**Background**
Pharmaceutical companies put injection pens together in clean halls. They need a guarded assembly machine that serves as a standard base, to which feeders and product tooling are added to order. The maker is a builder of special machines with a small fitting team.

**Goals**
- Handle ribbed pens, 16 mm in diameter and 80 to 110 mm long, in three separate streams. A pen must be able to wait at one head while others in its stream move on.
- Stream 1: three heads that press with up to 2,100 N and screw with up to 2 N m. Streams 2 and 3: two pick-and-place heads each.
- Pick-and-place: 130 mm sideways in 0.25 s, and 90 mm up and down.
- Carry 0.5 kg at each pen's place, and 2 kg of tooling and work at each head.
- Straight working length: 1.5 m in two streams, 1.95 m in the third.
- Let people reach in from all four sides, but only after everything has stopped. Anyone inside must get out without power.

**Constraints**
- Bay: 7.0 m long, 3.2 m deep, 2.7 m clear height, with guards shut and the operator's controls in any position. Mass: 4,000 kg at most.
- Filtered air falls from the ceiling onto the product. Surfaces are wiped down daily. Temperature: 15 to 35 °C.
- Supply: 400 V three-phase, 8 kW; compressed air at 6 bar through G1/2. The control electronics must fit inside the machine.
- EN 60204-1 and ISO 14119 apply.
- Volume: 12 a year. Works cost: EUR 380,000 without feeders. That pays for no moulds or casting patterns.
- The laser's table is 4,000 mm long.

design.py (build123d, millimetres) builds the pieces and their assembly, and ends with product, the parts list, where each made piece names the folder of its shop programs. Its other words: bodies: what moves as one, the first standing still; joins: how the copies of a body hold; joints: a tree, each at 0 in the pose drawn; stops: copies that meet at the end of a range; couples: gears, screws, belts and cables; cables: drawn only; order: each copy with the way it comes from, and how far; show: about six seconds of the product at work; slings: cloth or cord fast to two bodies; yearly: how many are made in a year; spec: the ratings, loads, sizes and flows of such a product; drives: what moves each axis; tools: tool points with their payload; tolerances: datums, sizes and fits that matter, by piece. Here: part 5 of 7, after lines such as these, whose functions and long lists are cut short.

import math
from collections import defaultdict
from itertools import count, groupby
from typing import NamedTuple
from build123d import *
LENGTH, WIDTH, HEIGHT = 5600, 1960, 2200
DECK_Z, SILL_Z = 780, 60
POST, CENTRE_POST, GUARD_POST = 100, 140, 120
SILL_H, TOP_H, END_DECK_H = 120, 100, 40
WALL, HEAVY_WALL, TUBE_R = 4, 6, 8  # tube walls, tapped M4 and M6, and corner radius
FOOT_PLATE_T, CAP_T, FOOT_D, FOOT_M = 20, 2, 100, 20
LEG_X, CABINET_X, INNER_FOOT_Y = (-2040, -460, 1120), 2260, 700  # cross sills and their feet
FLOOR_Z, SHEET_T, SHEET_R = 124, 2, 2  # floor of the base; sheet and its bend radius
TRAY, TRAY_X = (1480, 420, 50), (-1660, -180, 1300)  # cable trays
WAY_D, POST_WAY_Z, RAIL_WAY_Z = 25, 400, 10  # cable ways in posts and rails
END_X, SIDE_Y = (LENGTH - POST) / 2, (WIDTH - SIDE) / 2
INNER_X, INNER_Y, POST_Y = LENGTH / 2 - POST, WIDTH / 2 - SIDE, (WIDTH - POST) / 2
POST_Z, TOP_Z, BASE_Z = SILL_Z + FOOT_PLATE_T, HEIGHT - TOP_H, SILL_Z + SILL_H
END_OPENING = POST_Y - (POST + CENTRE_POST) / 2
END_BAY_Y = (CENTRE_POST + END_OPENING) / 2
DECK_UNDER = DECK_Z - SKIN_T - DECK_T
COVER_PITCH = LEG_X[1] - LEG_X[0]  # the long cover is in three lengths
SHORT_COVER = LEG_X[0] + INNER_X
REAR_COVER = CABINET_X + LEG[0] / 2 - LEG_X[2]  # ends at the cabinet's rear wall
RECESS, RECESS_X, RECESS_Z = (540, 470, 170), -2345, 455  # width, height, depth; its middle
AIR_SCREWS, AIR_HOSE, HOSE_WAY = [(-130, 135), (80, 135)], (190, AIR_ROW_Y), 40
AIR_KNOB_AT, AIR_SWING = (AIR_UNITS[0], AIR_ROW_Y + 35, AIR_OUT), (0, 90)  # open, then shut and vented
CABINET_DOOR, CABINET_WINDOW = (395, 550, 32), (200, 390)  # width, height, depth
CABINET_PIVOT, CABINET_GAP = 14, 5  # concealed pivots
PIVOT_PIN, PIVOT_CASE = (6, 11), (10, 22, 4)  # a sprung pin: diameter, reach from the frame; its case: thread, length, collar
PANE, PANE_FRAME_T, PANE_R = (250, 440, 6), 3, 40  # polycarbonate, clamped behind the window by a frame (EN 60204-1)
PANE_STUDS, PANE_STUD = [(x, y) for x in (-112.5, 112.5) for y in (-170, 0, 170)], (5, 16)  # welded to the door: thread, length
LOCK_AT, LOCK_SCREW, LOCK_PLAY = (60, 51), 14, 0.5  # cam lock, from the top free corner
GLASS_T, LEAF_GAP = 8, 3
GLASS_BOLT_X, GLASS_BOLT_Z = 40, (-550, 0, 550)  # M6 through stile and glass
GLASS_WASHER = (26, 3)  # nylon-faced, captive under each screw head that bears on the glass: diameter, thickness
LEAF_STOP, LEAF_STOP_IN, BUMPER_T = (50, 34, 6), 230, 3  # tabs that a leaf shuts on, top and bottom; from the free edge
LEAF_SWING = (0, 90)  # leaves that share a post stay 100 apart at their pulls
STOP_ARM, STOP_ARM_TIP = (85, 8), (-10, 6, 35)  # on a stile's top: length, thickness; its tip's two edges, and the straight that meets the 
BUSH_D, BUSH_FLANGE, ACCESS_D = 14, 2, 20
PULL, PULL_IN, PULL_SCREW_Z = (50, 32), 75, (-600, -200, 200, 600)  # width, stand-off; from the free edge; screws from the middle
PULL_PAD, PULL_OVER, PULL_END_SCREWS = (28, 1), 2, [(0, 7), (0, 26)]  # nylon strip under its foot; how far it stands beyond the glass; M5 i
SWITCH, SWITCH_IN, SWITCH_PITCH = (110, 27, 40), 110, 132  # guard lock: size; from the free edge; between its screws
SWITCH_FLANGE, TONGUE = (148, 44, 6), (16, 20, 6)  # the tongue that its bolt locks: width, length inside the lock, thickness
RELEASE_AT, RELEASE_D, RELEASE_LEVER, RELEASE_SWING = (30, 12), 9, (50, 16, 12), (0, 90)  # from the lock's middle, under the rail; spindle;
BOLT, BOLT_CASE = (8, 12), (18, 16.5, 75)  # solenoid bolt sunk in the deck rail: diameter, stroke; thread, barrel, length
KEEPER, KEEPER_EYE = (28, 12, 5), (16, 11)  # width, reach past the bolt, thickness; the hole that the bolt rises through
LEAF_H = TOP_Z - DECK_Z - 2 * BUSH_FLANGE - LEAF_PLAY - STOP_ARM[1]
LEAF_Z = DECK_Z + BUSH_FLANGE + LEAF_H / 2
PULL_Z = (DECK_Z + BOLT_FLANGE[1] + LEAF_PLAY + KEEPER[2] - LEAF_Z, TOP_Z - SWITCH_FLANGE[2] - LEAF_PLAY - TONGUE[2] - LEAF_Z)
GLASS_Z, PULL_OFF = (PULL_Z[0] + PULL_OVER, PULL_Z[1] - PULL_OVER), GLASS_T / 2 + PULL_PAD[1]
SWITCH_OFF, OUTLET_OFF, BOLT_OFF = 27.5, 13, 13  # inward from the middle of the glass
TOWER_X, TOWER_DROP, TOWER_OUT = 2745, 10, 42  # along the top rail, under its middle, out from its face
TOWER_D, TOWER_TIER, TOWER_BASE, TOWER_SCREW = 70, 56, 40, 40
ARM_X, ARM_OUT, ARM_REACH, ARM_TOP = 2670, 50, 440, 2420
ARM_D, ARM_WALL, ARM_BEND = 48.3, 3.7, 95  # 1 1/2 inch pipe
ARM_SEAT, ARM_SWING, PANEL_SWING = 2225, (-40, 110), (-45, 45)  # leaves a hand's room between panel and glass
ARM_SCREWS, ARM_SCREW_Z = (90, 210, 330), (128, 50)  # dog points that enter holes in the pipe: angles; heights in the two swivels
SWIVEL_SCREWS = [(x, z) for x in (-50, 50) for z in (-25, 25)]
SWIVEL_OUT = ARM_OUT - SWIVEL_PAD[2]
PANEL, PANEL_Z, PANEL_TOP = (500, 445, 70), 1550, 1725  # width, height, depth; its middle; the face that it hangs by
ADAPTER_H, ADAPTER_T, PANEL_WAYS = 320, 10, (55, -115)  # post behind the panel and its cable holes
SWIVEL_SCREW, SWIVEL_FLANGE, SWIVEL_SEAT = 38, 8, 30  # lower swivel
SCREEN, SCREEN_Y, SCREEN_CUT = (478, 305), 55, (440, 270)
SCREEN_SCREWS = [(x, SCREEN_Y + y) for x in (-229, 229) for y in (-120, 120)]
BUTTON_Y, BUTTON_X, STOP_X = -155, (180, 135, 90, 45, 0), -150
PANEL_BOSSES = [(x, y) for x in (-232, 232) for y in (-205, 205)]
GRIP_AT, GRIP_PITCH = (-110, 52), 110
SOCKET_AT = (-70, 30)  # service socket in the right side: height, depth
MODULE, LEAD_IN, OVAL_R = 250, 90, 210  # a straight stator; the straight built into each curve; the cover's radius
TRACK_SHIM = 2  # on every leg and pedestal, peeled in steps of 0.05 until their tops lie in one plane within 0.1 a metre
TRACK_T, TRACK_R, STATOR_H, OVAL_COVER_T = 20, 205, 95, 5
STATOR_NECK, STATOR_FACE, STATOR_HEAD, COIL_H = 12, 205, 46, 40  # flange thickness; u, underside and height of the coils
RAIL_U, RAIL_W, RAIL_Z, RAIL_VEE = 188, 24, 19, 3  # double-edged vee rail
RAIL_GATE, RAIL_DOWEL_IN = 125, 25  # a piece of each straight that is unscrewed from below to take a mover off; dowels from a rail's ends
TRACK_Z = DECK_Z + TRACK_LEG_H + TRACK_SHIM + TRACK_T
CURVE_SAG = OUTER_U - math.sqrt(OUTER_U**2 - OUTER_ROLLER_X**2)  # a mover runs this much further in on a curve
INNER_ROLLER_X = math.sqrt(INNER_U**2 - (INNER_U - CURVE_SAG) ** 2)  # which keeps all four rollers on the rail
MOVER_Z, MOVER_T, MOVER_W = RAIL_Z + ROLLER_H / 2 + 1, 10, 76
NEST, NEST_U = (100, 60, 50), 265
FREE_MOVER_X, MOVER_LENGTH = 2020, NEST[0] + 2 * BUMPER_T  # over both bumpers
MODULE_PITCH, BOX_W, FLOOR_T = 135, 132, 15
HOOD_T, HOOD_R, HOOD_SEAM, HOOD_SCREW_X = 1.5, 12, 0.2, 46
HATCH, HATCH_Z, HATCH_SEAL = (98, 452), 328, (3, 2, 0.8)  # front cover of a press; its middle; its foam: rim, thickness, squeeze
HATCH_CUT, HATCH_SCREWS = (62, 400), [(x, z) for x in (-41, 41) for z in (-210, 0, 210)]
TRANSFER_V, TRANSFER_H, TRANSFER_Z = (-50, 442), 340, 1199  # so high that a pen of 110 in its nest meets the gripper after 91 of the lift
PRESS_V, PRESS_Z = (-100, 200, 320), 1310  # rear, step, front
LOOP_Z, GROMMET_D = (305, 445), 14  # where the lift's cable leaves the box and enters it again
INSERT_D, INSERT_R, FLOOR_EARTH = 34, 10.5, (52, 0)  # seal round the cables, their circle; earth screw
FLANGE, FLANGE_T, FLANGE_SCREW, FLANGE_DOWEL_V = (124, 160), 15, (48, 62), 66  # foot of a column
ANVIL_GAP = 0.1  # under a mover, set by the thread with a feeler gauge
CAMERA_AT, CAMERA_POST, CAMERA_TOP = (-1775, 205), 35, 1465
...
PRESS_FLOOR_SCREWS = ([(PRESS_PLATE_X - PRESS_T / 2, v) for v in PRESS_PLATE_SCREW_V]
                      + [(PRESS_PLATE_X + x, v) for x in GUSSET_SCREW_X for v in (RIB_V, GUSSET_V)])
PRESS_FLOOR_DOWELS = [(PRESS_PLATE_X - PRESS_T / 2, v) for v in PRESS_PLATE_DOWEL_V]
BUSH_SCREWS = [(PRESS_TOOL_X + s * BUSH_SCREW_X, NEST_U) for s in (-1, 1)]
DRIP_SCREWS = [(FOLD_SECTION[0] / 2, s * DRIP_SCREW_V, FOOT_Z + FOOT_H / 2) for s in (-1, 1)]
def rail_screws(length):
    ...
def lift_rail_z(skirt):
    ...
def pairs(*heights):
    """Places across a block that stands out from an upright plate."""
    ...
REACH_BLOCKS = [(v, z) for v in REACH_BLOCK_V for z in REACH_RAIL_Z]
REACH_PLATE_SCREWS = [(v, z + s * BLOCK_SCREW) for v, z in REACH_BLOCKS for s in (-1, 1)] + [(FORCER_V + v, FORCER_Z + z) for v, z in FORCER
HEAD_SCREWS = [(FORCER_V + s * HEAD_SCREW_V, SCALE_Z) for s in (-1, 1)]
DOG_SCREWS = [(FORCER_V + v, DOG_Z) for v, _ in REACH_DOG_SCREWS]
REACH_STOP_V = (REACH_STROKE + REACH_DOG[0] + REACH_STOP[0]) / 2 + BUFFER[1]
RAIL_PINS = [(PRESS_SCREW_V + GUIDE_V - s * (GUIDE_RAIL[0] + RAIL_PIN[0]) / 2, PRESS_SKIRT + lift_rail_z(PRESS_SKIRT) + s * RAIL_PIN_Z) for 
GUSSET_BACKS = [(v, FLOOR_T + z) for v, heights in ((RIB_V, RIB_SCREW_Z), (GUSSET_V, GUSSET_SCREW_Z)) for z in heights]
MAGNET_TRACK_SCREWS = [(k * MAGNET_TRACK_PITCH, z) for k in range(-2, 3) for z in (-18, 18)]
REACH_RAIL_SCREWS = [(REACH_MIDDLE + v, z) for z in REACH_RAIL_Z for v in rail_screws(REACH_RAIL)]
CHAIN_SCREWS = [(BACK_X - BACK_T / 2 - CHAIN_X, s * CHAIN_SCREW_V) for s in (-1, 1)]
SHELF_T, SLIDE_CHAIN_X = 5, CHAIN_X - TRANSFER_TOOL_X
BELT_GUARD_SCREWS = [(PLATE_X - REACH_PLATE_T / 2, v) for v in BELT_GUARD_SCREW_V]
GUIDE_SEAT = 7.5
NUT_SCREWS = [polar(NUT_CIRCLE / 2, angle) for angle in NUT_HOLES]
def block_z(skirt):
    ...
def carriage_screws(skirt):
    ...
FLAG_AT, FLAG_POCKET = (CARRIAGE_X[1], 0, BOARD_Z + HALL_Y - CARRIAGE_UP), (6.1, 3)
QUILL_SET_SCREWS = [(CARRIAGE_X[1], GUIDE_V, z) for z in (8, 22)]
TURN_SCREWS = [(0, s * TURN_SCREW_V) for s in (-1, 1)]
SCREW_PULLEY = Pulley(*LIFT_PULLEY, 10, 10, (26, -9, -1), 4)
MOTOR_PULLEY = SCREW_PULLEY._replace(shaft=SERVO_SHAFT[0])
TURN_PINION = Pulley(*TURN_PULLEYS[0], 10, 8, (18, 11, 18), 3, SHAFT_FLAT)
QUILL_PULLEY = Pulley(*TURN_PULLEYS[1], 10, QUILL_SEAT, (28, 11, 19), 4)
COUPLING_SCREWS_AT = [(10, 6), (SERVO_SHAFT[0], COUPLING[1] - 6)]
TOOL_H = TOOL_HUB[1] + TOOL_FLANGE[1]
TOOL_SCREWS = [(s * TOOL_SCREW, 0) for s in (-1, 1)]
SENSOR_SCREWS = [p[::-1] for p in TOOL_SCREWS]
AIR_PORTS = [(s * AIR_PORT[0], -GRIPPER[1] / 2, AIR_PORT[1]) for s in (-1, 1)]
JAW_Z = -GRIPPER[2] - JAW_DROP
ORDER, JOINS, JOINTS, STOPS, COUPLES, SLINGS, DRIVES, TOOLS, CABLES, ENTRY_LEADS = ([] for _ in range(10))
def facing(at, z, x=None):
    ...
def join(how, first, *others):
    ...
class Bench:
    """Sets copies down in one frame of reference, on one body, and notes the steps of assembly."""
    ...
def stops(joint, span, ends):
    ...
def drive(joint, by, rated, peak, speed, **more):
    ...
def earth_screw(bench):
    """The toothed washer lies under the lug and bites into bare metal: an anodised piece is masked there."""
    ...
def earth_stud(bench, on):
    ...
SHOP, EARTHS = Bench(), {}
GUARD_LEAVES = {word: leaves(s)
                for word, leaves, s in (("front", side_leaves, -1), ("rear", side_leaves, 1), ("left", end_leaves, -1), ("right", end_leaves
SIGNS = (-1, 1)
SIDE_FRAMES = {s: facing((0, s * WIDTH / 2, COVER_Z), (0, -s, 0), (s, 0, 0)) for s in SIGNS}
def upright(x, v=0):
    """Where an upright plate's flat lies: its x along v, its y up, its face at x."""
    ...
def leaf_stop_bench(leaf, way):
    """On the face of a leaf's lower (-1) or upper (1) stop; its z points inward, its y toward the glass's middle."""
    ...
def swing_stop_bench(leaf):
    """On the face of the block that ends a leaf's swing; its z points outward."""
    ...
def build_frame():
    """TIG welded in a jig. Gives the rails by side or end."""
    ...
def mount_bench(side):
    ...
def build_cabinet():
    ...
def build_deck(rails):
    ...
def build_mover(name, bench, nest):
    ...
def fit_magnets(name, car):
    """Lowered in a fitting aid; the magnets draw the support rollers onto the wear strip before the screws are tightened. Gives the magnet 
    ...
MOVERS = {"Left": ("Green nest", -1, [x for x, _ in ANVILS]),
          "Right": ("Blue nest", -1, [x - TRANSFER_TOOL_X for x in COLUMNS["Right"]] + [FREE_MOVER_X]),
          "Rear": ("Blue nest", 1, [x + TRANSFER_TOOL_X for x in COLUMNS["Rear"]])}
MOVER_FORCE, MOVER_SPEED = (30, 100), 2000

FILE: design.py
def build_track(oval):
    top = SHOP.at(Pos(oval.x, oval.y, TRACK_Z))
    turns = [Rot(Z=0), Rot(Z=180)]
    top.each("Track leg", at_z(oval.legs(), DECK_Z - TRACK_Z))
    top.each("Pedestal", at_z(oval.pedestals(), DECK_Z - TRACK_Z))
    top.each("Leg shim", at_z(oval.legs(), -TRACK_T - TRACK_SHIM))
    top.each("Pedestal shim", at_z(oval.pedestals(), -TRACK_T - TRACK_SHIM))
    bed = top.aside()
    bed.dowels(bed.put(f"{oval.name} track plate"), at_z(oval.rail_dowels() + oval.round_columns(FLANGE_DOWELS), 0))
    bed.each("Rail gate", [turn * Pos(X=-oval.rail / 2) for turn in turns])
    bed.screws("Screw", 5, 30, at_z(oval.gate_screws(), -TRACK_T), DOWN)
    top.fit(f"{oval.name} track bed", bed)
    top.screws("Screw", 8, 140, at_z(oval.legs(), 0))
    top.each("Long rail" if oval is RIGHT_OVAL else "Short rail", [turn * Pos(X=RAIL_GATE / 2) for turn in turns])
    top.each("Curved rail", [turn * Pos(X=oval.half) for turn in turns])
    top.screws("Screw", 5, 30, at_z(oval.rail_screws(), RAIL_SEAT))
    nest, side, xs = MOVERS[oval.name]
    cars = {}
    # Every mover runs the whole lap without end, driven by each stator in turn; a joint follows only one straight or one curve
    run = round(oval.half - INNER_ROLLER_X + 5, 1)  # until the rollers meet the curve; movers queue bumper to bumper
    names, xs = [f"{oval.name.lower()} mover {k + 1}" for k in range(len(xs))], [x - oval.x for x in xs]
    spans = [(k * MOVER_LENGTH - run - x, run - (len(xs) - 1 - k) * MOVER_LENGTH - x) for k, x in enumerate(xs)]
    for k, (name, x) in enumerate(zip(names, xs)):
        others = {other: spans[j][j > k] for j, other in enumerate(names) if j != k}
        mover = top.joint(name, "slide", (x, side * RAIL_U, RAIL_Z), PX, spans[k], after=others)
        cars[name] = x, build_mover(name, mover.at(Pos(X=x) * turns[side < 0]), nest)
    if oval is RIGHT_OVAL:
        mover = top.joint("curve mover", "hinge", (oval.half, 0, RAIL_Z), UP, (-80, 80))
        curve_car = build_mover("curve mover", mover.at(Pos(oval.half - CURVE_SAG, 0) * Rot(Z=-90)), None)
    stators = {}
    for first in (0, 1):
        spots = [(s, x) for s in SIGNS for x in oval.module_x[first::2]]
        for s in SIGNS:
            mine = [p for p in spots if p[0] == s]
            stators.update(zip(mine, top.each("Straight stator", [Pos(X=x) * turns[s < 0] for _, x in mine], UP, 110)))
    curves = top.each("Curved stator", [turn * Pos(X=oval.half) for turn in turns], UP, 110)
    top.screws("Screw", 6, 25, at_z(oval.stator_screws(), STATOR_NECK))
    for name, (x, car) in cars.items():
        beside = stators[side, min(oval.module_x, key=lambda m: abs(m - x))] if abs(x) < oval.half - LEAD_IN else curves[x < 0]
        drive(name, (beside, fit_magnets(name, car)), *MOVER_FORCE, MOVER_SPEED)
    if oval is RIGHT_OVAL:
        drive("curve mover", (curves[0], fit_magnets("curve mover", curve_car)), *(round(f * STATOR_FACE / 1000, 1) for f in MOVER_FORCE),
              round(math.degrees(MOVER_SPEED / STATOR_FACE)))
    for k, (x, y) in enumerate(oval.columns(), 1):
        stand = top.at(Pos(x, y)).aside()
        flange, post = ("Tall column flange", "Tall column") if oval is LEFT_OVAL else ("Column flange", "Short column")
        flange, post = stand.put(flange), stand.put(post)
        join("weld", flange, post)  # their dowel and screw holes are drilled afterwards, in one jig
        stand.dowels(post, at_z(oval.column.dowels, oval.column.top - TRACK_Z))
        top.fit(f"{oval.name} column {k}", stand, UP, 110)
    top.screws("Screw", 10, 35, at_z(oval.round_columns(FLANGE_SCREWS), FLANGE_T))
    top.each("Cover spacer", at_z(oval.spacers(), 0), UP, 110)


def cover_track(oval):
    """The panels slide in over the movers, with the modules in place."""
    top = SHOP.at(Pos(oval.x, oval.y, TRACK_Z + STATOR_H))
    for side, lie in zip(SIGNS, (Pos(Z=OVAL_COVER_T) * Rot(X=180), Location())):
        for piece, spot in ((f"{oval.name} oval cover", lie), ("End cover", Pos(X=oval.seam) * Rot(Z=90 - 90 * oval.free_end) * lie)):
            top.thread_in([top.copy(piece, spot)], (0, 0, 5), (0, side * (oval.column.d + 20), 0))
    top.screws("Button screw", 5, 16, at_z(oval.spacers(), OVAL_COVER_T))


def build_anvils():
    SHOP.each("Anvil post", at_z(ANVILS, DECK_Z))
    SHOP.thread_in([SHOP.copy("Screw M8x35", facing(p, DOWN)) for p in at_z(ANVILS, DECK_UNDER)], (0, 0, -120), (0, -WIDTH / 2, 0))
    SHOP.each("Anvil nut", at_z(ANVILS, DECK_Z + ANVIL_H), UP, 10)
    SHOP.each("Anvil", at_z(ANVILS, TRACK_Z + MOVER_Z - ANVIL_GAP), UP, 40)


def build_camera():
    foot = SHOP.at(Pos(*CAMERA_AT, DECK_Z))
    stand = foot.aside()
    turned_stand = stand.at(Rot(Z=CAMERA_TURN))
    flange, post = stand.put("Camera flange"), turned_stand.put("Camera post")
    join("weld", flange, post)
    foot.fit("camera stand", stand)
    foot.screws("Screw", 8, 25, at_z(CAMERA_SCREWS, CAMERA_FLANGE[1]))
    head = foot.at(Pos(Z=CAMERA_Z - DECK_Z) * Rot(Z=CAMERA_TURN))
    head.put("Camera arm", travel=340)
    head.screws("Set screw", 8, 10, [(-CAMERA_POST / 2 - 10, 0, CAMERA_ARM[1] / 2)], NX)
    join("press", post, head.put("Camera grommet", facing((CAMERA_POST / 2 + 2, 0, -CAMERA_WAY), NX), PX, 12))
    head.put("Camera", way=NY, travel=80)
    head.screws("Screw", 5, 30, at_z(CAMERA_BOLTS, CAMERA_ARM[1]))
    join("press", post, foot.put("Post plug", (0, 0, CAMERA_TOP - DECK_Z)))
    return head


def build_lift(name, unit, host, plate_t, rail_piece, carriage_piece, skirt=0):
    """Rail, carriage, ball screw and its bearings on the upright plate `host`. Gives the carriage's and the screw's benches, and the carriage."""
    span, rail_z = (LIFT_DOWN - LIFT, LIFT_DOWN), lift_rail_z(skirt)
    lift = unit.joint(name + " lift", "slide", (PLATE_X + GUIDE_RAIL[1], GUIDE_V, rail_z), UP, span).at(Pos(Z=CARRIAGE_UP - LIFT_DOWN))
    spindle = unit.joint(name + " screw", "hinge", (0, 0, BEARING_TOP), UP)
    unit.put(rail_piece, facing((PLATE_X, GUIDE_V, rail_z), PX, UP), PX)
    unit.screws("Screw", 4, 16, [(PLATE_X + GUIDE_SEAT, GUIDE_V, rail_z + z) for z in rail_screws(LIFT_RAIL + skirt)], PX)
    for z in block_z(skirt):
        lift.put("Guide block", facing((PLATE_X, GUIDE_V, z), PX, UP), UP, LIFT_RAIL + skirt)
    carriage = lift.put(carriage_piece, way=PX)
    lift.screws("Screw", 4, 45, carriage_screws(skirt), PX)
    join("glue", carriage, lift.put("Flag magnet", facing(FLAG_AT, NX), PX, 10))
    screw, ball_nut = unit.step([spindle.copy("Ball screw"), lift.copy("Ball nut", (0, 0, CARRIAGE_ARM))], UP, 260)
    lift.screws("Screw", 5, 20, at_z(NUT_SCREWS, CARRIAGE_ARM + NUT_FLANGE[1]))
    rings = []
    for piece, z, rows, bite, ring_z, way in (("Foot bracket", FOOT_Z, [FOOT_H / 2], 10, FOOT_Z + FOOT_H, DOWN),
                                              ("Bearing block", BEARING_BLOCK_Z, HEEL_SCREW_Z, 15, BEARING_BLOCK_Z - BUMPER_H, UP)):
        part = unit.aside()
        block = part.put(piece, (0, 0, z))
        rings.append(part.put("Stop ring", (0, 0, ring_z), tuple(-v for v in way), 10))
        join("glue", block, rings[-1])
        unit.fit(f"{name} {piece.lower()}", part, way, 70)
        if way == UP:
            unit.dowels(host, [(PLATE_X, *p) for p in pairs(z + HEEL_DOWEL_Z)], NX, plate_t)
        unit.screws("Screw", 6, plate_t + bite, [(PLATE_X - plate_t, v, z + up) for v, up in pairs(*rows)], NX)
        kind, z = ("Lower", LOWER_Z) if way == DOWN else ("Screw", BEARING_TOP - SCREW_PAIR[1])
        outer, inner = unit.step([unit.copy(kind + " bearing outer", (0, 0, z)), spindle.copy(kind + " bearing inner", (0, 0, z))], way, 50)
        join("press", screw, inner)
        if way == UP:
            join("press", block, outer)
        else:
            join("snap", screw, spindle.put("Circlip", (0, 0, z - CIRCLIP[1]), DOWN, 10))
    unit.put("Bearing cap", (0, 0, BEARING_TOP), UP, 40)
    unit.screws("Screw", 4, 12, at_z(CAP_SCREWS, BEARING_TOP + CAP[2]))
    spindle.put("Screw lock nut", (0, 0, BEARING_TOP), UP, 35)
    spindle.put("Screw key", (0, 0, SCREW_KEY_Z), NX, 5)
    board = unit.at(facing((SHELF_X, 0, BOARD_Z), PX, PY))
    board.put("Sensor board", travel=20)
    board.screws("Screw", 3, 8, at_z(BOARD_SCREWS, BOARD[2]))
    stops(lift.body, span, [(ball_nut, ring_name) for ring_name in rings])
    COUPLES.append({"follows": spindle.body, "drive": lift.body, "ratio": -360 / SCREW_LEAD, "between": [screw, ball_nut], "unit": True})
    return lift, spindle, carriage


def fit_servo(unit, rotor_body, v, face_z, way, plate_t):
    """The lift servo on its plate; way: where its shaft points."""
    z = face_z - MOTOR_PLATE[1] * (way == DOWN)
    motor = unit.aside()
    motor.put("Motor plate", (0, v, z))
    spot, behind = facing((0, v, face_z), way, NX), tuple(-c for c in way)
    case = spot if way == DOWN else facing((0, v, face_z), way, NY)  # a hanging servo has its socket at the rear
    pair = motor.step([motor.copy("Lift servo", case), motor.copy("Lift rotor", spot, rotor_body)], behind, 40)
    motor.screws("Screw", 5, 16, [(x, v + y, face_z - 7 * way[2]) for x, y in SERVO_SCREWS], behind)
    unit.fit(rotor_body + " motor", motor, *((UP, 40) if way == DOWN else (NY, 80)))
    unit.screws("Screw", 6, plate_t + 10, [(PLATE_X - plate_t, v + s * SHELF_SCREW, z + MOTOR_PLATE[1] / 2) for s in SIGNS], NX)
    return pair


def fit_pulley(bench, piece, p, v, z, way=UP):
    name = bench.put(piece, (0, v, z), way, 45)
    bench.screws("Set screw", p.m, p.m + 2, [(p.shaft / 2 - p.flat + p.m + 2, v, z + p.screw_z)], PX)
    return name


def fit_belt(bench, piece, v, z):
    name = bench.copy(piece, (0, v, z + 0.5))
    bench.steps.append({"put": [name], "in_place": "wound"})  # an endless belt, slipped over its pulleys before the motor is drawn tight
    return name


def build_tool(name, quill, sensing):
    """Flange, force sensor, gripper and fingers under the lower shoulder of a quill."""
    tool = quill.aside()
    below = tool.at(Pos(Z=-TOOL_H))
    hand = below.at(Pos(Z=-SENSOR_H)) if sensing else below
    jaws = [hand.joint(f"{name} {word}", "slide", (s * sum(JAW_X) / 2, 0, 7 - GRIPPER[2]), (-s, 0, 0), (0, JAW_STROKE)).at(Rot(Z=90 - 90 * s))
            for word, s in (("grip", 1), ("second jaw", -1))]
    link = hand.joint(name + " jaw pinion", "hinge", (0, 0, 15 - GRIPPER[2]), UP)
    case, pinion, *racks = hand.step([hand.copy("Gripper"), link.copy("Jaw pinion", (0, 0, 10.1 - GRIPPER[2])), *(jaw.copy("Jaw") for jaw in jaws)])
    for jaw, rack in zip(jaws, racks):
        jaw.put("Finger", (0, 0, JAW_Z), DOWN, 10)
        jaw.screws("Screw", 3, 12, at_z(FINGER_SCREWS, JAW_Z - FINGER_BASE), DOWN)
        stops(jaw.body, (0, JAW_STROKE), [(rack, case)] * 2)
    hand.each("Air elbow", [facing(p, NY, UP) for p in AIR_PORTS], NY, 10)
    if sensing:
        hand.put("Press pad", (0, 0, -GRIPPER[2]), DOWN, 40)
        hand.screws("Screw", 3, 16, at_z(PAD_SCREWS, -GRIPPER[2] - PAD[2]), DOWN)
        below.put("Force sensor", travel=20)
        below.screws("Screw", 4, 16, at_z(TOOL_SCREWS, -10))
    flange = tool.put("Tool flange", travel=20)
    tool.screws("Screw", 4, 12, at_z(SENSOR_SCREWS if sensing else TOOL_SCREWS, -TOOL_HUB[1]))
    quill.fit(name + " tool", tool, DOWN, 25)
    quill.dog_screws(4, 8, QUILL_SEAT / 2 - 0.01, -TOOL_SEAT / 2, TOOL_SET_SCREWS)
    COUPLES.append({"follows": link.body, "drive": jaws[0].body, "ratio": math.degrees(1 / JAW_PINION), "between": [pinion, racks[0]], "unit": True})
    COUPLES.append({"follows": jaws[1].body, "drive": link.body, "ratio": math.radians(JAW_PINION), "between": [racks[1], pinion], "unit": True})
    drive(jaws[0].body, (case, racks[0]), 60, 60, 120)  # a 16 mm piston at 6 bar, shared by two jaws
    TOOLS.append({"on": flange, "at": hand.point((0, 0, JAW_Z - FINGER[2])), "payload_kg": 2})  # tooling on the flange and work; the fingers alone hold 1.2 kg three times over


def close_box(name, box, module, hood, ends, height, stand, screw, length):
    box.fit(name, module, UP, 330)
    box.screws(screw, stand.m, length, at_z(stand.screws, FLOOR_T))
    EARTHS[name] = earth_screw(box.at(Pos(*FLOOR_EARTH, FLOOR_T) * Rot(Z=-90)))
    box.fit(name + " hood", hood, UP, height)
    for v, way in zip(ends, (NY, PY)):
        box.screws("Button screw", 4, 10, [(s * HOOD_SCREW_X, v, FLOOR_T / 2) for s in SIGNS], way)


def start_floor(module, kind, dowels):
    """Gives a bench beside the module, and the floor that lies on it with its dowels and seals."""
    base = module.aside()
    floor = base.put(f"{kind} floor")
    base.dowels(floor, at_z(dowels, FLOOR_T))
    join("press", floor, base.put(f"{kind} insert", travel=20))
    join("glue", floor, base.put(f"{kind} hood seal", travel=20))
    return base, floor


def fit_floor(name, module, base, screws):
    module.fit(name + " floor", base, DOWN)
    module.screws("Sunk screw", 6, 25, at_z(screws, 0), DOWN)


LIFT_RATING = dict(rated=700, peak=2100, speed=500, brake=True)  # 1.27 and 3.8 N m on a lead of 10, at 88 %

def build_transfer(name, box):
    """Reach, lift and grip. Gives the benches that its cables end on."""
    module = box.aside()
    back = module.at(upright(BACK_X))
    back_plate = back.put("Back plate")
    back.each("Reach rail", [(REACH_MIDDLE, z, 0) for z in REACH_RAIL_Z])
    back.screws("Screw", 4, 16, at_z(REACH_RAIL_SCREWS, GUIDE_SEAT))
    magnets = back.put("Magnet track", (REACH_MIDDLE, FORCER_Z, 0))
    back.screws("Sunk screw", 4, 16, [(REACH_MIDDLE + v, FORCER_Z + z, MAGNET_TRACK[2]) for v, z in MAGNET_TRACK_SCREWS])
    join("glue", back_plate, back.put("Scale", (REACH_MIDDLE, SCALE_Z, 0)))
    fixed_end = module.at(Pos(CHAIN_X, CHAIN_FIXED_V, BACK_PLATE[2]))
    fixed_end.put("Chain end", travel=20)
    fixed_end.screws("Sunk screw", 3, 12, at_z(CHAIN_SCREWS, CHAIN[2]))
    slide = module.joint(name + " reach", "slide", (BACK_X + GUIDE_RAIL[1], NEST_U - OVER_NEST, FORCER_Z), PY, REACH)
    unit = slide.aside().at(Pos(TRANSFER_TOOL_X, TRANSFER_SCREW_V))
    face = unit.at(upright(PLATE_X))
    behind = face.at(Pos(Z=-REACH_PLATE_T - GUIDE_H))
    reach_plate = face.put("Reach plate")
    behind.each("Guide block", at_z(REACH_BLOCKS, 0), DOWN)
    forcer = behind.put("Forcer", (FORCER_V, FORCER_Z, 0), DOWN)
    behind.put("Read head", (FORCER_V, SCALE_Z, 0), DOWN)
    dog = face.put("Reach dog", facing((FORCER_V, DOG_Z, -REACH_PLATE_T), DOWN, PX), DOWN)
    for m, length, points in ((4, 16, REACH_PLATE_SCREWS), (3, 16, HEAD_SCREWS), (5, 20, DOG_SCREWS)):
        face.screws("Sunk screw", m, length, at_z(points, 0))
    lift, spindle, _ = build_lift(name, unit, reach_plate, REACH_PLATE_T, "Lift rail", "Transfer carriage")
    catch = unit.aside()
    tray = catch.put("Drip tray")
    join("press", tray, catch.put("Quill wiper", (0, GUIDE_V, DRIP_CUP[3] - WIPER[1]), UP, 10))
    unit.fit(name + " tray", catch, DOWN, 30)
    unit.screws("Screw", 4, 16, DRIP_SCREWS, PX)
    rotor = unit.joint(name + " rotor", "hinge", (0, *SIDE_MOTOR), UP)
    motor = fit_servo(unit, rotor.body, *SIDE_MOTOR, UP, REACH_PLATE_T)
    belt_z = DRIVE_Z - SCREW_PULLEY.hub[1]
    wheels = [fit_pulley(spindle, "Screw pulley", SCREW_PULLEY, 0, belt_z), fit_pulley(rotor, "Motor pulley", MOTOR_PULLEY, SIDE_MOTOR[0], belt_z)]
    COUPLES.append({"follows": rotor.body, "drive": spindle.body, "between": wheels[::-1], "belt": fit_belt(unit, "Lift belt", SIDE_MOTOR[0], belt_z)})
    unit.put("Belt guard", travel=30)
    unit.screws("Screw", 4, 12, at_z(BELT_GUARD_SCREWS, REACH_PLATE[3] + BELT_GUARD[4]))
    moving_end = unit.at(Pos(SLIDE_CHAIN_X, CHAIN_END_V, CHAIN_TOP - CHAIN[1] / 2))
    moving_end.put("Chain end", travel=20)
    moving_end.bolts("Sunk screw", 3, 12, at_z(CHAIN_SCREWS, CHAIN[2]), CHAIN[2] + SHELF_T)
    module.fit(name + " slide", unit, NY, 400)
    buffers = []
    for s, word in zip(SIGNS, ("rear", "front")):
        seat_bench = back.at(Pos(REACH_MIDDLE + s * REACH_STOP_V, DOG_Z) * Rot(Z=90 + 90 * s))
        end = seat_bench.aside()
        end.put("Reach stop")
        buffers.append(end.put("Buffer", facing((REACH_STOP[0] / 2, 0, BUFFER[2]), PX), PX, 10))
        seat_bench.fit(f"{name} {word} stop", end, NX, 110)
        seat_bench.screws("Sunk screw", 5, 20, at_z(REACH_STOP_SCREWS, -BACK_T), DOWN)
    stops(slide.body, REACH, [(dog, buffer) for buffer in buffers])
    base, floor = start_floor(module, "Transfer", TRANSFER_FLOOR_DOWELS)
    rim = base.put("Slot rim", (0, 0, FLOOR_T))
    join("glue", floor, rim)
    fit_floor(name, module, base, TRANSFER_FLOOR_SCREWS)
    for piece, v in (("Rear bellows", BELLOWS_ENDS[0]), ("Front bellows", TRANSFER_SCREW_V + DRIP_V[1])):
        (cloth,) = module.thread_in([slide.copy(piece, (TRANSFER_TOOL_X, v, FLOOR_T))], (0, 0, 2 * SLOT_RIM[1]), (BOX_W / 2, 0, 0))
        join("glue", cloth, rim, tray)
        SLINGS.append([cloth, module.body, slide.body])
    carriage = Bench(lift.frame * Pos(Y=GUIDE_V), lift.body, module.steps)
    join("glue", carriage.put("Transfer quill", way=DOWN, travel=130), carriage.put("Transfer liner", way=DOWN, travel=260))
    for *_, z in QUILL_SET_SCREWS:
        carriage.dog_screws(5, 12, QUILL_SEAT / 2 - 0.01, z, [0])
    shoulder = carriage.at(Pos(Z=-TRANSFER_QUILL[0]))
    build_tool(name, shoulder, False)
    hood = box.aside()
    join("glue", hood.put("Transfer hood"), hood.put("Transfer lid", (0, 0, TRANSFER_HOOD.z1)))
    close_box(name, box, module, hood, TRANSFER_V, TRANSFER_H, SHORT_COLUMN, "Sunk screw", 25)
    drive(slide.body, (magnets, forcer), 100, 200, 1500)
    drive(lift.body, motor, **LIFT_RATING)
    return unit, lift, shoulder


def build_press(name, box):
    """Lift, turn and grip. Gives the benches that its cables end on."""
    module = box.aside()
    back = module.at(upright(PRESS_PLATE_X))
    press_plate = back.put("Press plate")
    join("press", press_plate, *back.each("Rail pin", at_z(RAIL_PINS, RAIL_PIN[2] - RAIL_PIN[1]), UP, 12))
    unit = module.at(Pos(PRESS_TOOL_X, PRESS_SCREW_V, PRESS_SKIRT))
    lift, spindle, carriage = build_lift(name, unit, press_plate, PRESS_T, "Press rail", "Press carriage", PRESS_SKIRT)
    spindle.put("Coupling", (0, 0, DRIVE_Z), UP, 30)
    motor = fit_servo(unit, spindle.body, 0, INLINE_MOTOR_Z, DOWN, PRESS_T)
    spindle.screws("Set screw", 5, 8, [(d / 2 + 8, 0, DRIVE_Z + z) for d, z in COUPLING_SCREWS_AT], PX)
    for piece, v in (("Press rib", RIB_V), ("Gusset", GUSSET_V)):
        module.put(piece, facing((PRESS_PLATE_X, v + BACK_T / 2, FLOOR_T), NY, PX), PX, 90)
    back.screws("Screw", 6, 35, at_z(GUSSET_BACKS, -PRESS_T), DOWN)
    base, _ = start_floor(module, "Press", PRESS_FLOOR_DOWELS)
    fit_floor(name, module, base, PRESS_FLOOR_SCREWS)
    rear_face = module.at(facing((0, GLAND_V, 0), NY, PX))
    gland_post = rear_face.put("Gland post", travel=20)
    module.screws("Sunk screw", 5, 25, at_z(GLAND_SCREWS, 0), DOWN)
    join("snap", gland_post, *rear_face.each("Grommet", [(0, z, 0) for z in LOOP_Z], UP, 20))
    top = lift.at(Pos(Z=CARRIAGE_H))
    quill = top.joint(name + " turn", "hinge", (0, PRESS_QUILL_V, 0), UP, (-180, 180))
    rotor = top.joint(name + " turn rotor", "hinge", (0, TURN_MOTOR_V, 0), UP)
    under, belt_z = (0, PRESS_QUILL_V, NIP - QUILL_PAIR[1]), NIP + TURN_BELT_Z
    outer, _ = top.step([top.copy("Quill bearing outer", under), quill.copy("Quill bearing inner", under)], UP, 20)
    join("press", carriage, outer)
    top.put("Bearing cap", (0, PRESS_QUILL_V, NIP), UP, 10)
    top.screws("Button screw", 4, 12, [(x, PRESS_QUILL_V + v, NIP + CAP[2]) for x, v in CAP_SCREWS])  # low heads, 1.8 under the pulley
    join("glue", quill.put("Press quill", under, DOWN, 310), quill.put("Press liner", under, DOWN, 480))
    wheel = fit_pulley(quill, "Quill pulley", QUILL_PULLEY, PRESS_QUILL_V, belt_z)
    quill.put("Quill lock nut", (0, PRESS_QUILL_V, belt_z + QUILL_PULLEY.hub[2]), UP, 12)
    turn_belt = fit_belt(top, "Turn belt", TURN_MOTOR_V, belt_z)
    stand = top.at(Pos(Y=TURN_MOTOR_V))
    stand.put("Turn motor stand", travel=40)
    stand.screws("Screw", 4, 16, at_z(STAND_SCREWS, STAND_SLOT[2]))
    servo, spot = top.aside(), facing((0, TURN_MOTOR_V, STAND[2]), DOWN, PX)
    turn_motor = servo.step([servo.copy("Turn servo", spot), servo.copy("Turn rotor", spot, rotor.body)])
    pinion = fit_pulley(servo.at(body=rotor.body), "Turn pinion", TURN_PINION, TURN_MOTOR_V, belt_z, DOWN)
    top.fit(name + " turn motor", servo, UP, 40)
    stand.screws("Screw", 4, 12, at_z(TURN_SCREWS, STAND[2] + 5))
    COUPLES.append({"follows": rotor.body, "drive": quill.body, "between": [pinion, wheel], "belt": turn_belt})
    module.put("Quill bush", (PRESS_TOOL_X, NEST_U, 0), DOWN, 200)  # slid up the quill, which so centres it
    module.screws("Button screw", 4, 16, at_z(BUSH_SCREWS, -QUILL_BUSH[3]), DOWN)
    shoulder = quill.at(Pos(0, PRESS_QUILL_V, under[2] - PRESS_QUILL[0]))
    build_tool(name, shoulder, True)
    hood = box.aside()
    rear, front = hood.put("Rear hood"), hood.put("Front hood", way=PY)
    join("weld", rear, front, hood.put("Rear lid", (0, 0, REAR_HOOD.z1)))
    head = hood.put("Head hood")
    join("weld", head, front, hood.put("Head back", facing((0, PRESS_V[1], (HEAD_HOOD.z1 + REAR_HOOD.z1) / 2), PY, PX), UP, 120),
         hood.put("Head lid", (0, 0, HEAD_HOOD.z1)))
    hatch = hood.at(facing((0, PRESS_V[2], HATCH_Z), PY, PX))
    join("press", front, *hatch.each("Clinch nut", [facing(p, DOWN) for p in at_z(HATCH_SCREWS, -HOOD_T)], DOWN, 10))
    join("glue", front, hatch.put("Hatch seal", travel=10))
    hatch.put("Press hatch", (0, 0, HATCH_SEAL[1]), UP, 10)
    hatch.screws("Button screw", 4, 10, at_z(HATCH_SCREWS, HATCH_SEAL[1] + HOOD_T))
    close_box(name, box, module, hood, PRESS_V[::2], 560, TALL_COLUMN, "Screw", 30)
    drive(lift.body, motor, **LIFT_RATING)
    drive(quill.body, turn_motor, 0.9, 2.7, 1800)  # 0.32 and 0.95 N m through 3:1
    return unit, lift, shoulder


def fit_lock(name, lock, hand):
    spindle = lock.at(release_spot(hand)).joint(name + " release", "hinge", (0, 0, SWITCH[1] / 2), UP, RELEASE_SWING)
    case = lock.copy("Door switch" if hand > 0 else "Mirrored door switch")
    pair = JOINTS[-1]["holds_by"] = lock.step([case, spindle.copy("Lock release")], DOWN, 20)
    stops(spindle.body, RELEASE_SWING, [pair] * 2)


def fit_bolt(name, rail):
    """Gives the bolt, which stands raised."""
    span = (-BOLT[1], 0)
    plunger = rail.joint(name + " bolt", "slide", (0, 0, 0), UP, span)
    pair = rail.step([rail.copy("Bolt case"), plunger.copy("Leaf bolt")], UP, BOLT_CASE[2] + 10)
    stops(plunger.body, span, [pair] * 2)
    drive(plunger.body, pair, 1, 2, 200)  # over its return spring
    return pair[1]


def build_leaf(name, leaf, tabs, block, deck_rail, top_rail):
    """Released by its lock and its bolt, a leaf swings by hand on its upright pivots: from two bumpers until its arm meets a pad."""
    place = SHOP.at(Pos(*leaf.pivot, LEAF_Z) * Rot(Z=leaf.heading))
    first = {name + " bolt": -BOLT[1]} | ({"panel arm": 90} if math.dist(leaf.pivot, (ARM_X, -SIDE_Y)) < POST else {})
    door = place.joint(name, "hinge", (0, 0, 0), (0, 0, leaf.out), LEAF_SWING, after=first)
    outward, inward, half, rail_z = (0, leaf.out, 0), (0, -leaf.out, 0), LEAF_H / 2, TOP_Z - LEAF_Z
    turned_round, turned_over, switch_x = Rot(Z=90 - 90 * leaf.out), Rot(X=90 - 90 * leaf.out), leaf.reach - SWITCH_IN
    for s, rail, z in zip(SIGNS, (deck_rail, top_rail), (-half, rail_z - BUSH_FLANGE)):
        join("press", rail, place.put("Pivot bush", facing((0, 0, z), (0, 0, s)), (0, 0, -s), 12))
    bumpers = [leaf_stop_bench(leaf, way).put("Bumper", (0, LEAF_STOP[1] / 2 - 7, 0), DOWN, 10) for way in SIGNS]
    pad = swing_stop_bench(leaf).put("Swing pad", way=DOWN, travel=10)
    for holder, cushion in zip((*tabs, block), (*bumpers, pad)):
        join("glue", holder, cushion)
    bolt = fit_bolt(name, SHOP.at(Pos(*leaf.bolt(DECK_Z))))
    fit_lock(name, place.at(Pos(switch_x, -leaf.out * SWITCH_OFF, rail_z) * turned_round), leaf.out)
    place.screws("Screw", 5, 12, [(switch_x + s * SWITCH_PITCH / 2, -leaf.out * OUTLET_OFF, rail_z - SWITCH_FLANGE[2]) for s in SIGNS], DOWN)
    pane = door.aside()
    sheet = pane.put(leaf.glass)
    sleeves = [pane.copy("Glass sleeve", facing((x, -GLASS_T / 2, z), PY))
               for x, heights in ((GLASS_BOLT_X, GLASS_BOLT_Z), (leaf.reach - PULL_IN, PULL_SCREW_Z)) for z in heights]
    pane.steps.append({"put": sleeves, "in_place": "poured"})
    gasket, stile = pane.put("Glass gasket", way=NX, travel=40), pane.put("Stile", turned_over, NX, 40)
    pane.screws("Sunk screw", 6, 30, [(GLASS_BOLT_X, -leaf.out * STILE_HALF, z) for z in GLASS_BOLT_Z], inward)
    join("glue", gasket, sheet, stile)  # bedded in silicone; the three screws carry the glass
    join("glue", sheet, *sleeves)
    arm = pane.put("Stop arm", Pos(Z=half + STOP_ARM[1] / 2) * turned_over * Pos(Z=-STOP_ARM[1] / 2), UP, 10)
    pane.screws("Button screw", 5, 20, at_z(STOP_ARM_SCREWS, half + STOP_ARM[1]))
    pull = pane.at(Pos(leaf.reach - PULL_IN, leaf.out * PULL_OFF) * turned_round)
    pull.put("Pull pad", way=PY, travel=10)
    pull.put("Pull", way=PY, travel=10)
    pull.screws("Glass screw", 6, 25, [(0, -PULL_PAD[1] - GLASS_T - GLASS_WASHER[1], z) for z in PULL_SCREW_Z], NY)
    pull.put("Switch target", (0, 0, PULL_Z[1]), UP, 10)
    pull.screws("Security screw", 5, 16, at_z(PULL_END_SCREWS, PULL_Z[1] + TONGUE[2]))
    pull.put("Keeper", (0, 0, PULL_Z[0]), DOWN, 10)
    pull.screws("Sunk screw", 5, 16, at_z(PULL_END_SCREWS, PULL_Z[0] - KEEPER[2]), DOWN)
    place.fit(name + " leaf", pane, outward, 130, aside={bolt: [0, 0, -BOLT[1]]})  # without power the bolt is down
    walled = leaf.pivot[0] < -INNER_X or (leaf.pivot[0] > CABINET_X and leaf.pivot[1] > INNER_Y)  # over a welded sheet
    way_out = [(0, -200 * leaf.out, 0), (-250, 0, 0)] if walled else [(150, 0, 0), (0, 100 * leaf.out, 0)]
    door.thread_in([door.copy("Pivot screw", facing((0, 0, -half - 10), DOWN))], (0, 0, -130), *way_out)
    door.put("Pivot shim", (0, 0, half + STOP_ARM[1]), outward, 60)
    door.put("Upper pivot screw", (0, 0, half + 25), UP, 140)
    join("snap", top_rail, place.put("Hole plug", (0, 0, rail_z + TOP_H), UP, 10))
    stops(name, LEAF_SWING, [(sheet, bumpers[0]), (arm, pad)])


def build_guard(rails, posts):
    for e, s in square(1):
        x, rail = e * END_X, rails["top", s]
        for spot, way in (((x, s * SIDE_Y, TOP_Z + WALL), UP), ((x, s * (INNER_Y + WALL), SWIVEL_Z + RAIL_WAY_Z), (0, s, 0))):
            join("snap", rail, *SHOP.thread_in([SHOP.copy("Cable bush", facing(spot, way))], tuple(12 * v for v in way), (e * 90, 0, 0)))
        join("snap", posts[e, s], SHOP.put("Cable bush", facing((x, s * (POST_Y - POST / 2), POST_WAY_Z), (0, -s, 0)), (0, -s, 0), 12))
        join("press", rail, SHOP.put("Rail cap", facing((e * (LENGTH / 2 - CAP_T), s * SIDE_Y, SWIVEL_Z), (e, 0, 0), PY), (e, 0, 0), 15))
    join("snap", rails["top", -1], SHOP.put("Cable bush", facing((ARM_X, -WIDTH / 2, SWIVEL_Z), NY), NY, 20))
    for word, leaves in GUARD_LEAVES.items():
        for k, (leaf, members) in enumerate(zip(leaves, rails[word]), 1):
            build_leaf(f"{word} door {k}", leaf, [rails[leaf, way] for way in SIGNS], rails[leaf, 0], *members)
    for s in SIGNS:
        tower = tower_bench(s)
        tiers = [(f"{colour} lamp", TOWER_BASE / 2 + k * TOWER_TIER) for k, colour in enumerate(("Blue", "Green", "Amber", "Red"))]
        tower.step([tower.copy("Tower base"),
                    *(tower.copy(piece, (0, TOWER_OUT, z)) for piece, z in [*tiers, ("Tower cap", tiers[-1][1] + TOWER_TIER)])], PY)
        tower.screws("Screw", 4, 10, [(t * TOWER_SCREW, 6, 0) for t in SIGNS], PY)


def tower_bench(side):
    return SHOP.at(Pos(side * TOWER_X, side * WIDTH / 2, SWIVEL_Z - TOWER_DROP) * Rot(Z=90 - 90 * side))


RECESS_BENCH = SHOP.at(facing((RECESS_X, -WIDTH / 2 + SHEET_T + RECESS[2], RECESS_Z), NY, PX))


def build_covers():
    for s in SIGNS:
        covers = [("Short cover", SHORT_COVER), *[("Long cover", COVER_PITCH)] * 2, ("Rear cover", REAR_COVER) if s > 0 else ("Long cover", COVER_PITCH)]
        for x, (piece, pitch) in zip((-INNER_X, *LEG_X), covers):
            wall = SHOP.at(SIDE_FRAMES[s] * Pos(X=s * (x + pitch / 2)))
            if pitch == SHORT_COVER and s < 0:
                unit = wall.aside()
                back = Bench(RECESS_BENCH.frame, steps=unit.steps)
                sheet, recess = unit.put("Recess cover"), back.put("Recess liner", way=DOWN)
                join("weld", sheet, recess)
                air = back.at(Pos(Z=SHEET_T))
                join("snap", recess, air.put("Hose bush", (*AIR_HOSE, 0), UP, 10))
                knob = air.joint("air shut-off", "hinge", AIR_KNOB_AT, PY, AIR_SWING)
                pair = JOINTS[-1]["holds_by"] = air.step([air.copy("Air set"), knob.copy("Air knob", facing(AIR_KNOB_AT, PY))], UP, 190)
                stops(knob.body, AIR_SWING, [pair] * 2)
                back.screws("Screw", 6, 12, at_z(AIR_SCREWS, SHEET_T + 4))
                back.each("Nut M6", at_z(AIR_SCREWS, -5.2), DOWN, 15)
                wall.fit("air recess", unit, DOWN, 200)
            else:
                wall.put(piece, way=DOWN)
            wall.screws("Button screw", 4, 10, at_z(cover_screws(pitch), 0), DOWN)


def build_cabinet_doors(rails, posts):
    """A door gets its window and its lock on the bench. It is set in unlocked, over the two pivot pins held back, which then spring into its rim."""
    w, h, depth = CABINET_DOOR
    latching = (LOCK_SWING[0] - LOCK_SWING[1], 0)
    span = (0, swing(CABINET_PIVOT + CABINET_GAP, CABINET_PIVOT, CABINET_PIVOT))
    for k, (s, hand) in enumerate([(s, hand) for s in SIGNS for hand in (1, -1)], 1):
        name = f"cabinet door {k}"
        y = s * END_BAY_Y - hand * ((END_OPENING - w) / 2 - CABINET_GAP)
        place = SHOP.at(facing((LENGTH / 2, y, (BASE_Z + DECK_Z - END_DECK_H) / 2), NX, NY))
        pivot = hand * (w / 2 - CABINET_PIVOT)
        door = place.joint(name, "hinge", (pivot, 0, CABINET_PIVOT), (0, -hand, 0), span, holds_by="hand")
        leaf = door.aside()
        sheet = leaf.put("Left cabinet door" if hand > 0 else "Right cabinet door")
        on_door = earth_stud(leaf.at(Pos(pivot - hand * DOOR_EARTH[0], DOOR_EARTH[1] - h / 2, SHEET_T) * Rot(Z=-90)), sheet)
        sill_spot = facing((pivot - hand * SILL_EARTH[0], (BASE_Z - DECK_Z + END_DECK_H) / 2, SILL_EARTH[1]), PY, UP)
        EARTHS[name] = earth_stud(place.at(sill_spot), rails["sill", s]), on_door
        join("weld", sheet, *leaf.each("Pane stud", at_z(PANE_STUDS, SHEET_T)))
        join("glue", sheet, leaf.put("Cabinet pane", (0, 0, SHEET_T)), leaf.put("Door seal", (0, 0, depth), UP, 15))  # the pane is bedded in silicone
        leaf.put("Pane frame", (0, 0, SHEET_T + PANE[2]))
        leaf.each("Nut M5", at_z(PANE_STUDS, SHEET_T + PANE[2] + PANE_FRAME_T))
        lock = leaf.at(Pos(*cabinet_door(hand).cut[1][:2], SHEET_T))
        cam = lock.joint(name + " lock", "hinge", (0, 0, LOCK_DEPTH / 2), UP, latching)
        pair = JOINTS[-1]["holds_by"] = lock.step([lock.copy("Lock case"), cam.copy("Lock cam", Rot(Z=LOCK_SWING[1]))])
        lock.screws("Button screw", 4, 10, [(t * LOCK_SCREW, 0, -SHEET_T) for t in SIGNS], DOWN)
        held_back = {}
        for t in SIGNS:
            socket = place.at(facing((pivot, t * (h / 2 + CABINET_GAP), CABINET_PIVOT), (0, -t, 0)))
            _, pin = socket.step([socket.copy("Pivot case"), socket.copy("Cabinet pivot")], UP, 30)
            held_back[pin] = socket.way((0, 0, PIVOT_CASE[2] - PIVOT_PIN[1]))
            if t < 0:
                socket.put("Pivot washer", (0, 0, PIVOT_CASE[2]), UP, 15)
        place.fit(name + " leaf", leaf, DOWN, aside=held_back)
        stops(name, span, [(sheet, rails["stop", s]), (sheet, posts[1, s * (hand * s < 0)])])
        stops(cam.body, latching, [pair] * 2)
    entry = SHOP.at(facing((BULKHEAD_X - SHEET_T, 0, ENTRY_Z), NX, NY))
    entry.put("Cable entry", travel=30)
    entry.screws("Screw", 4, 16, at_z(ENTRY_SCREWS, ENTRY[2]))

def build_panel():
    """Gives the benches of the swivel, the arm and the panel."""
    wall = SHOP.at(Pos(ARM_X, -WIDTH / 2 - ARM_OUT, SWIVEL_Z))
    arm = wall.joint("panel arm", "hinge", (0, 0, 75), UP, ARM_SWING)
    pair = JOINTS[-1]["holds_by"] = wall.step([wall.copy("Wall swivel"), arm.copy("Wall swivel sleeve")], NY)
    stops(arm.body, ARM_SWING, [pair] * 2)
    wall.screws("Screw", 6, 16, [(x, SWIVEL_OUT - 10, z) for x, z in SWIVEL_SCREWS], NY)
    arm.put("Panel arm", (0, 0, -SWIVEL_Z), UP, 80)
    below = arm.at(Pos(0, -ARM_REACH, PANEL_TOP - SWIVEL_Z))
    panel = below.joint("panel", "hinge", (0, 0, 20), UP, PANEL_SWING)
    pair = JOINTS[-1]["holds_by"] = below.step([panel.copy("Panel swivel"), below.copy("Panel swivel sleeve")], DOWN, 45)
    stops(panel.body, PANEL_SWING, [pair] * 2)
    for bench, z in zip((arm, below), ARM_SCREW_Z):
        bench.dog_screws(8, 16, ARM_D / 2, z, ARM_SCREWS)
    post = panel.aside()
    adapter = post.put("Panel adapter", (0, 0, ADAPTER_Z - PANEL_TOP))
    flat = facing((0, -PANEL_AXIS, PANEL_Z - PANEL_TOP), PY, NX)
    join("weld", adapter, post.put("Adapter plate", (0, 0, -ADAPTER_T)), post.put("Adapter cap", (0, 0, -ADAPTER_T - ADAPTER_H - CAP_T), DOWN),
         post.at(flat).put("Panel back", (0, 0, PANEL[2]), DOWN))
    join("snap", adapter, *post.at(flat).each("Cable bush", [facing((0, y, PANEL[2] + SHEET_T), DOWN) for y in PANEL_WAYS], DOWN, 12))
    panel.fit("panel post", post, DOWN)
    panel.screws("Screw", 5, 16, at_z(square(SWIVEL_SCREW), SWIVEL_FLANGE))
    face = panel.at(flat)
    case = face.aside()
    housing = case.put("Panel housing")
    join("weld", housing, *case.each("Panel boss", at_z(PANEL_BOSSES, SHEET_T)))
    join("glue", *case.step([case.copy("Touch panel"), case.copy("Touch glass", (0, SCREEN_Y, -10))], DOWN))  # bonded by its maker
    case.screws("Screw", 4, 8, at_z(SCREEN_SCREWS, SHEET_T))
    side = case.at(facing((-PANEL[0] / 2, *SOCKET_AT), PX))
    side.put("Service socket", way=DOWN)
    side.put("Button nut", (0, 0, SHEET_T), UP, 22)
    for piece, x in zip(("Teal button", "White button", "Red button", "Black button", "Black button"), BUTTON_X):
        case.put(piece, (x, BUTTON_Y, 0), DOWN)
    case.step([case.copy(piece, (STOP_X, BUTTON_Y, 0)) for piece in ("Stop collar", "Stop head")], DOWN)
    case.each("Button nut", [(x, BUTTON_Y, SHEET_T) for x in (*BUTTON_X, STOP_X)])
    case.put("Panel grip", facing((PANEL[0] / 2, *GRIP_AT), PX, DOWN), PX)
    case.screws("Hex screw", 5, 12, [(PANEL[0] / 2 - SHEET_T, GRIP_AT[0] + s * GRIP_PITCH / 2, GRIP_AT[1]) for s in SIGNS], NX)
    face.fit("panel case", case, DOWN)
    face.screws("Button screw", 5, 10, at_z(PANEL_BOSSES, PANEL[2] + SHEET_T))
    return wall, arm, face


def station(oval, x, z):
    return SHOP.at(Pos(x, oval.y, z) * Rot(Z=0 if oval is REAR_OVAL else 180))


RAILS, POSTS = build_frame()
build_cabinet()
build_deck(RAILS)
build_anvils()
for track in TRACKS:
    build_track(track)
CAMERA_BENCH = build_camera()
PRESSES = {f"press {k}": station(LEFT_OVAL, x, PRESS_Z) for k, x in enumerate(PRESS_COLUMNS, 1)}
TRANSFERS = {f"{word} transfer {k}": station(oval, x, TRANSFER_Z) for word, oval in (("front", RIGHT_OVAL), ("rear", REAR_OVAL))
             for k, x in enumerate(COLUMNS[oval.name], 1)}
HEADS = {name: build_press(name, box) for name, box in PRESSES.items()} | {name: build_transfer(name, box) for name, box in TRANSFERS.items()}
for track in TRACKS:
    cover_track(track)
build_guard(RAILS, POSTS)
build_cabinet_doors(RAILS, POSTS)
build_covers()
PANEL_BENCHES = build_panel()


# ---------------------------------------------------------------- cables
# Supply rails
#   400 V 3~ 32 A   gland in the rear wall -> isolator 40 A, worked and padlocked from outside (5G6)
#   earth           gland -> terminal row -> own stud or screw on the frame (6 mm2), both mounting plates and each module's floor; a strap to each cabinet door
#   400 V switched  isolator -> breaker 16 A -> mains filter -> two safety contactors in series -> servo drives, track supplies (2.5 mm2; 11 A at full load)
#   48 V 3 x 20 A   one track supply for each oval's coils (2 x 4 mm2)
#   24 V 40 A       isolator -> second breaker -> control supply -> two cores of 10 mm2, to the fuse module and to the row's 0 V bridge; 32 A at full load;
#                   a stop leaves it on, so that no axis loses its place
#   24 V branches   each of eight fuses -> its own core and terminal -> its own cable (all 1.5 mm2). Load and fuse: each oval's logic 5 and 6 A; I/O, valves and
#                   towers 2 and 4 A; safety controller, contactors, locks or bolts 4.1 and 6 A; computer, panel and camera 4.3 and 6 A; drive logic and
#                   brakes 6 and 10 A; fans 0.5 and 2 A
#   air 6 bar       G1/2 inlet -> shut-off, filters, regulator, dump valve -> two valve blocks (12 mm hose)
# Loads, each with its driver and its cable
#   lift servo, brake and encoder (1.5 A, 4.5 A peak) axis A of the module's drive (9 A peak, brake output), one hybrid cable 4G0.75 + 2 pairs
#   turn servo and encoder (0.8 A, 2.4 A peak)        axis B of the press module's drive, one hybrid cable 4G0.5 + 1 pair
#   reach forcer (3 A, 6 A peak) and read head        axis B of the transfer module's drive and its encoder input, two cables
#   top sensor board, force sensor                    digital and analogue inputs of the I/O terminals, one sensor lead each
#   gripper                                           one 5/2 valve, two 4 mm tubes through the quill, which lets them twist half a turn each way, and out
#                                                     through the tool flange's window to two elbows
#   track coils, Hall sensors and logic (5 A an oval) drivers in each module, tapped from a 48 V, a 24 V and a network ring inside the oval; the short taps are left out
#   valve blocks, dump valve, towers                  outputs of the I/O terminals; the dump valve from the safety controller
#   two fans (0.25 A each)                            terminal row, one lead each; they blow in through filters in the rear wall, and the air leaves by two filters and six grilles
#   camera, touch panel and four of its buttons       motion computer, one hybrid cable each (24 V and Ethernet)
#   emergency stop, 16 guard locks in series          two channels each to the safety controller; the locks' solenoids (0.2 A each) on its timed output, in the same cable
#   16 leaf bolts (0.2 A each)                        an output of the safety controller, wired through the locks' closed contacts; their position contacts in series, in the same cable
#   teal button                                       a lead of its own to the safety controller's monitored reset input
# Stopping (category 1). The stop button, or the white button that asks for entry, makes the safety controller order a stop over its network lead. All axes
# brake under power, a mover from 2 m/s in 0.04 s. After 0.5 s it drops both contactors, the drives' torque and the dump valve, and the brakes fall in.
# Springs keep the leaves locked, also without power; 3 s after the contactors have reported open, longer than anything can coast, the solenoids free them.
# The bolts are up only while every lock is shut and powered. A key from outside or the red lever from inside frees a lock without power: that opens its
# contacts, which stops the machine and lets all bolts drop, and the lever stays over until it is turned back.
# Each lead of a module parts at a plug or push-in union over its floor, so that belts and modules can be changed; drawn in one length
SERVO_CABLE, POWER, SIGNAL, TUBE = "white rubber", "black rubber", "grey rubber", "#d2dce6 plastic"
NETWORK, SAFETY, EARTH = "#5a9650 rubber", "#e6c828 rubber", "#9ac832 rubber"
PLUS, MINUS, FEED_CORE, BRANCH_CORE = "#23408e rubber", "#8fa6dc rubber", 7, 3  # single cores of the 24 V rail: 10 and 1.5 mm2
LANE_PITCH, LANES_ACROSS, ENTRY_PITCH, TRAY_END = 11, 14, 14, TRAY_X[-1] + TRAY[0] / 2
LANES, DRIVE_BENCH, POWER_BENCH = count(), *(mount_bench(s).at(Pos(Z=MOUNT[2])) for s in SIGNS)


def cable(d, finish, *stretches):
    """Joins the stretches into one cable, bent to over three diameters at each corner."""
    bodies, points, radii = zip(*(corner for stretch in stretches for corner in stretch))
    ENTRY_LEADS.extend((-a.Y, a.Z - ENTRY_Z, d) for a, b in zip(points, points[1:]) if a.X < BULKHEAD_X < b.X and a.Z < DECK_Z)
    runs = [(b - a).normalized() for a, b in zip(points, points[1:])]
    through = [(bodies[0], points[0], runs[0])]
    for body, point, radius, before, after in zip(bodies[1:], points[1:], radii[1:], runs, runs[1:]):
        back = max(max([3.5 * d, *radius]) * math.tan(math.radians(before.get_angle(after)) / 2), d / 2)
        for p, way in ((point - before * back, before), (point + after * back, after)):
            if (p - through[-1][1]).length > 1:
                through.append((body, p, way))
            elif body != through[-1][0]:
                through[-1] = body, p, way
    through.append((bodies[-1], points[-1], runs[-1]))
    CABLES.append({"d": d, "finish": finish, "through": [[body, [round(v, 1) for v in p], [round(v, 3) for v in way]] for body, p, way in through]})


def drive_plug(k, height):
    return DRIVE_BENCH.point((DRIVE_X[k], DRIVE_Y + height, DRIVE[2] + 8))


def computer_plug(height):
    return DRIVE_BENCH.point((COMPUTER_X, DRIVE_Y + height, COMPUTER[2] + 8))


def din_plug(name, along=0, k=0, height=0):
    row, xs, _, _, depth = DIN_DEVICES[name]
    return POWER_BENCH.point((xs[k] + along, DIN_Y[row] + height, depth))


def terminal_x(n):
    return (n - (TERMINALS - 1) / 2) * TERMINAL_PITCH


def branch_x(name, k=0):
    """Between the two terminals that a 24 V branch's cable ends on."""
    return terminal_x(1.5 + 2 * (list(FUSES).index(name) + k))


IO_PLUGS = (din_plug("IO terminals", 10 * k - 85) for k in count())
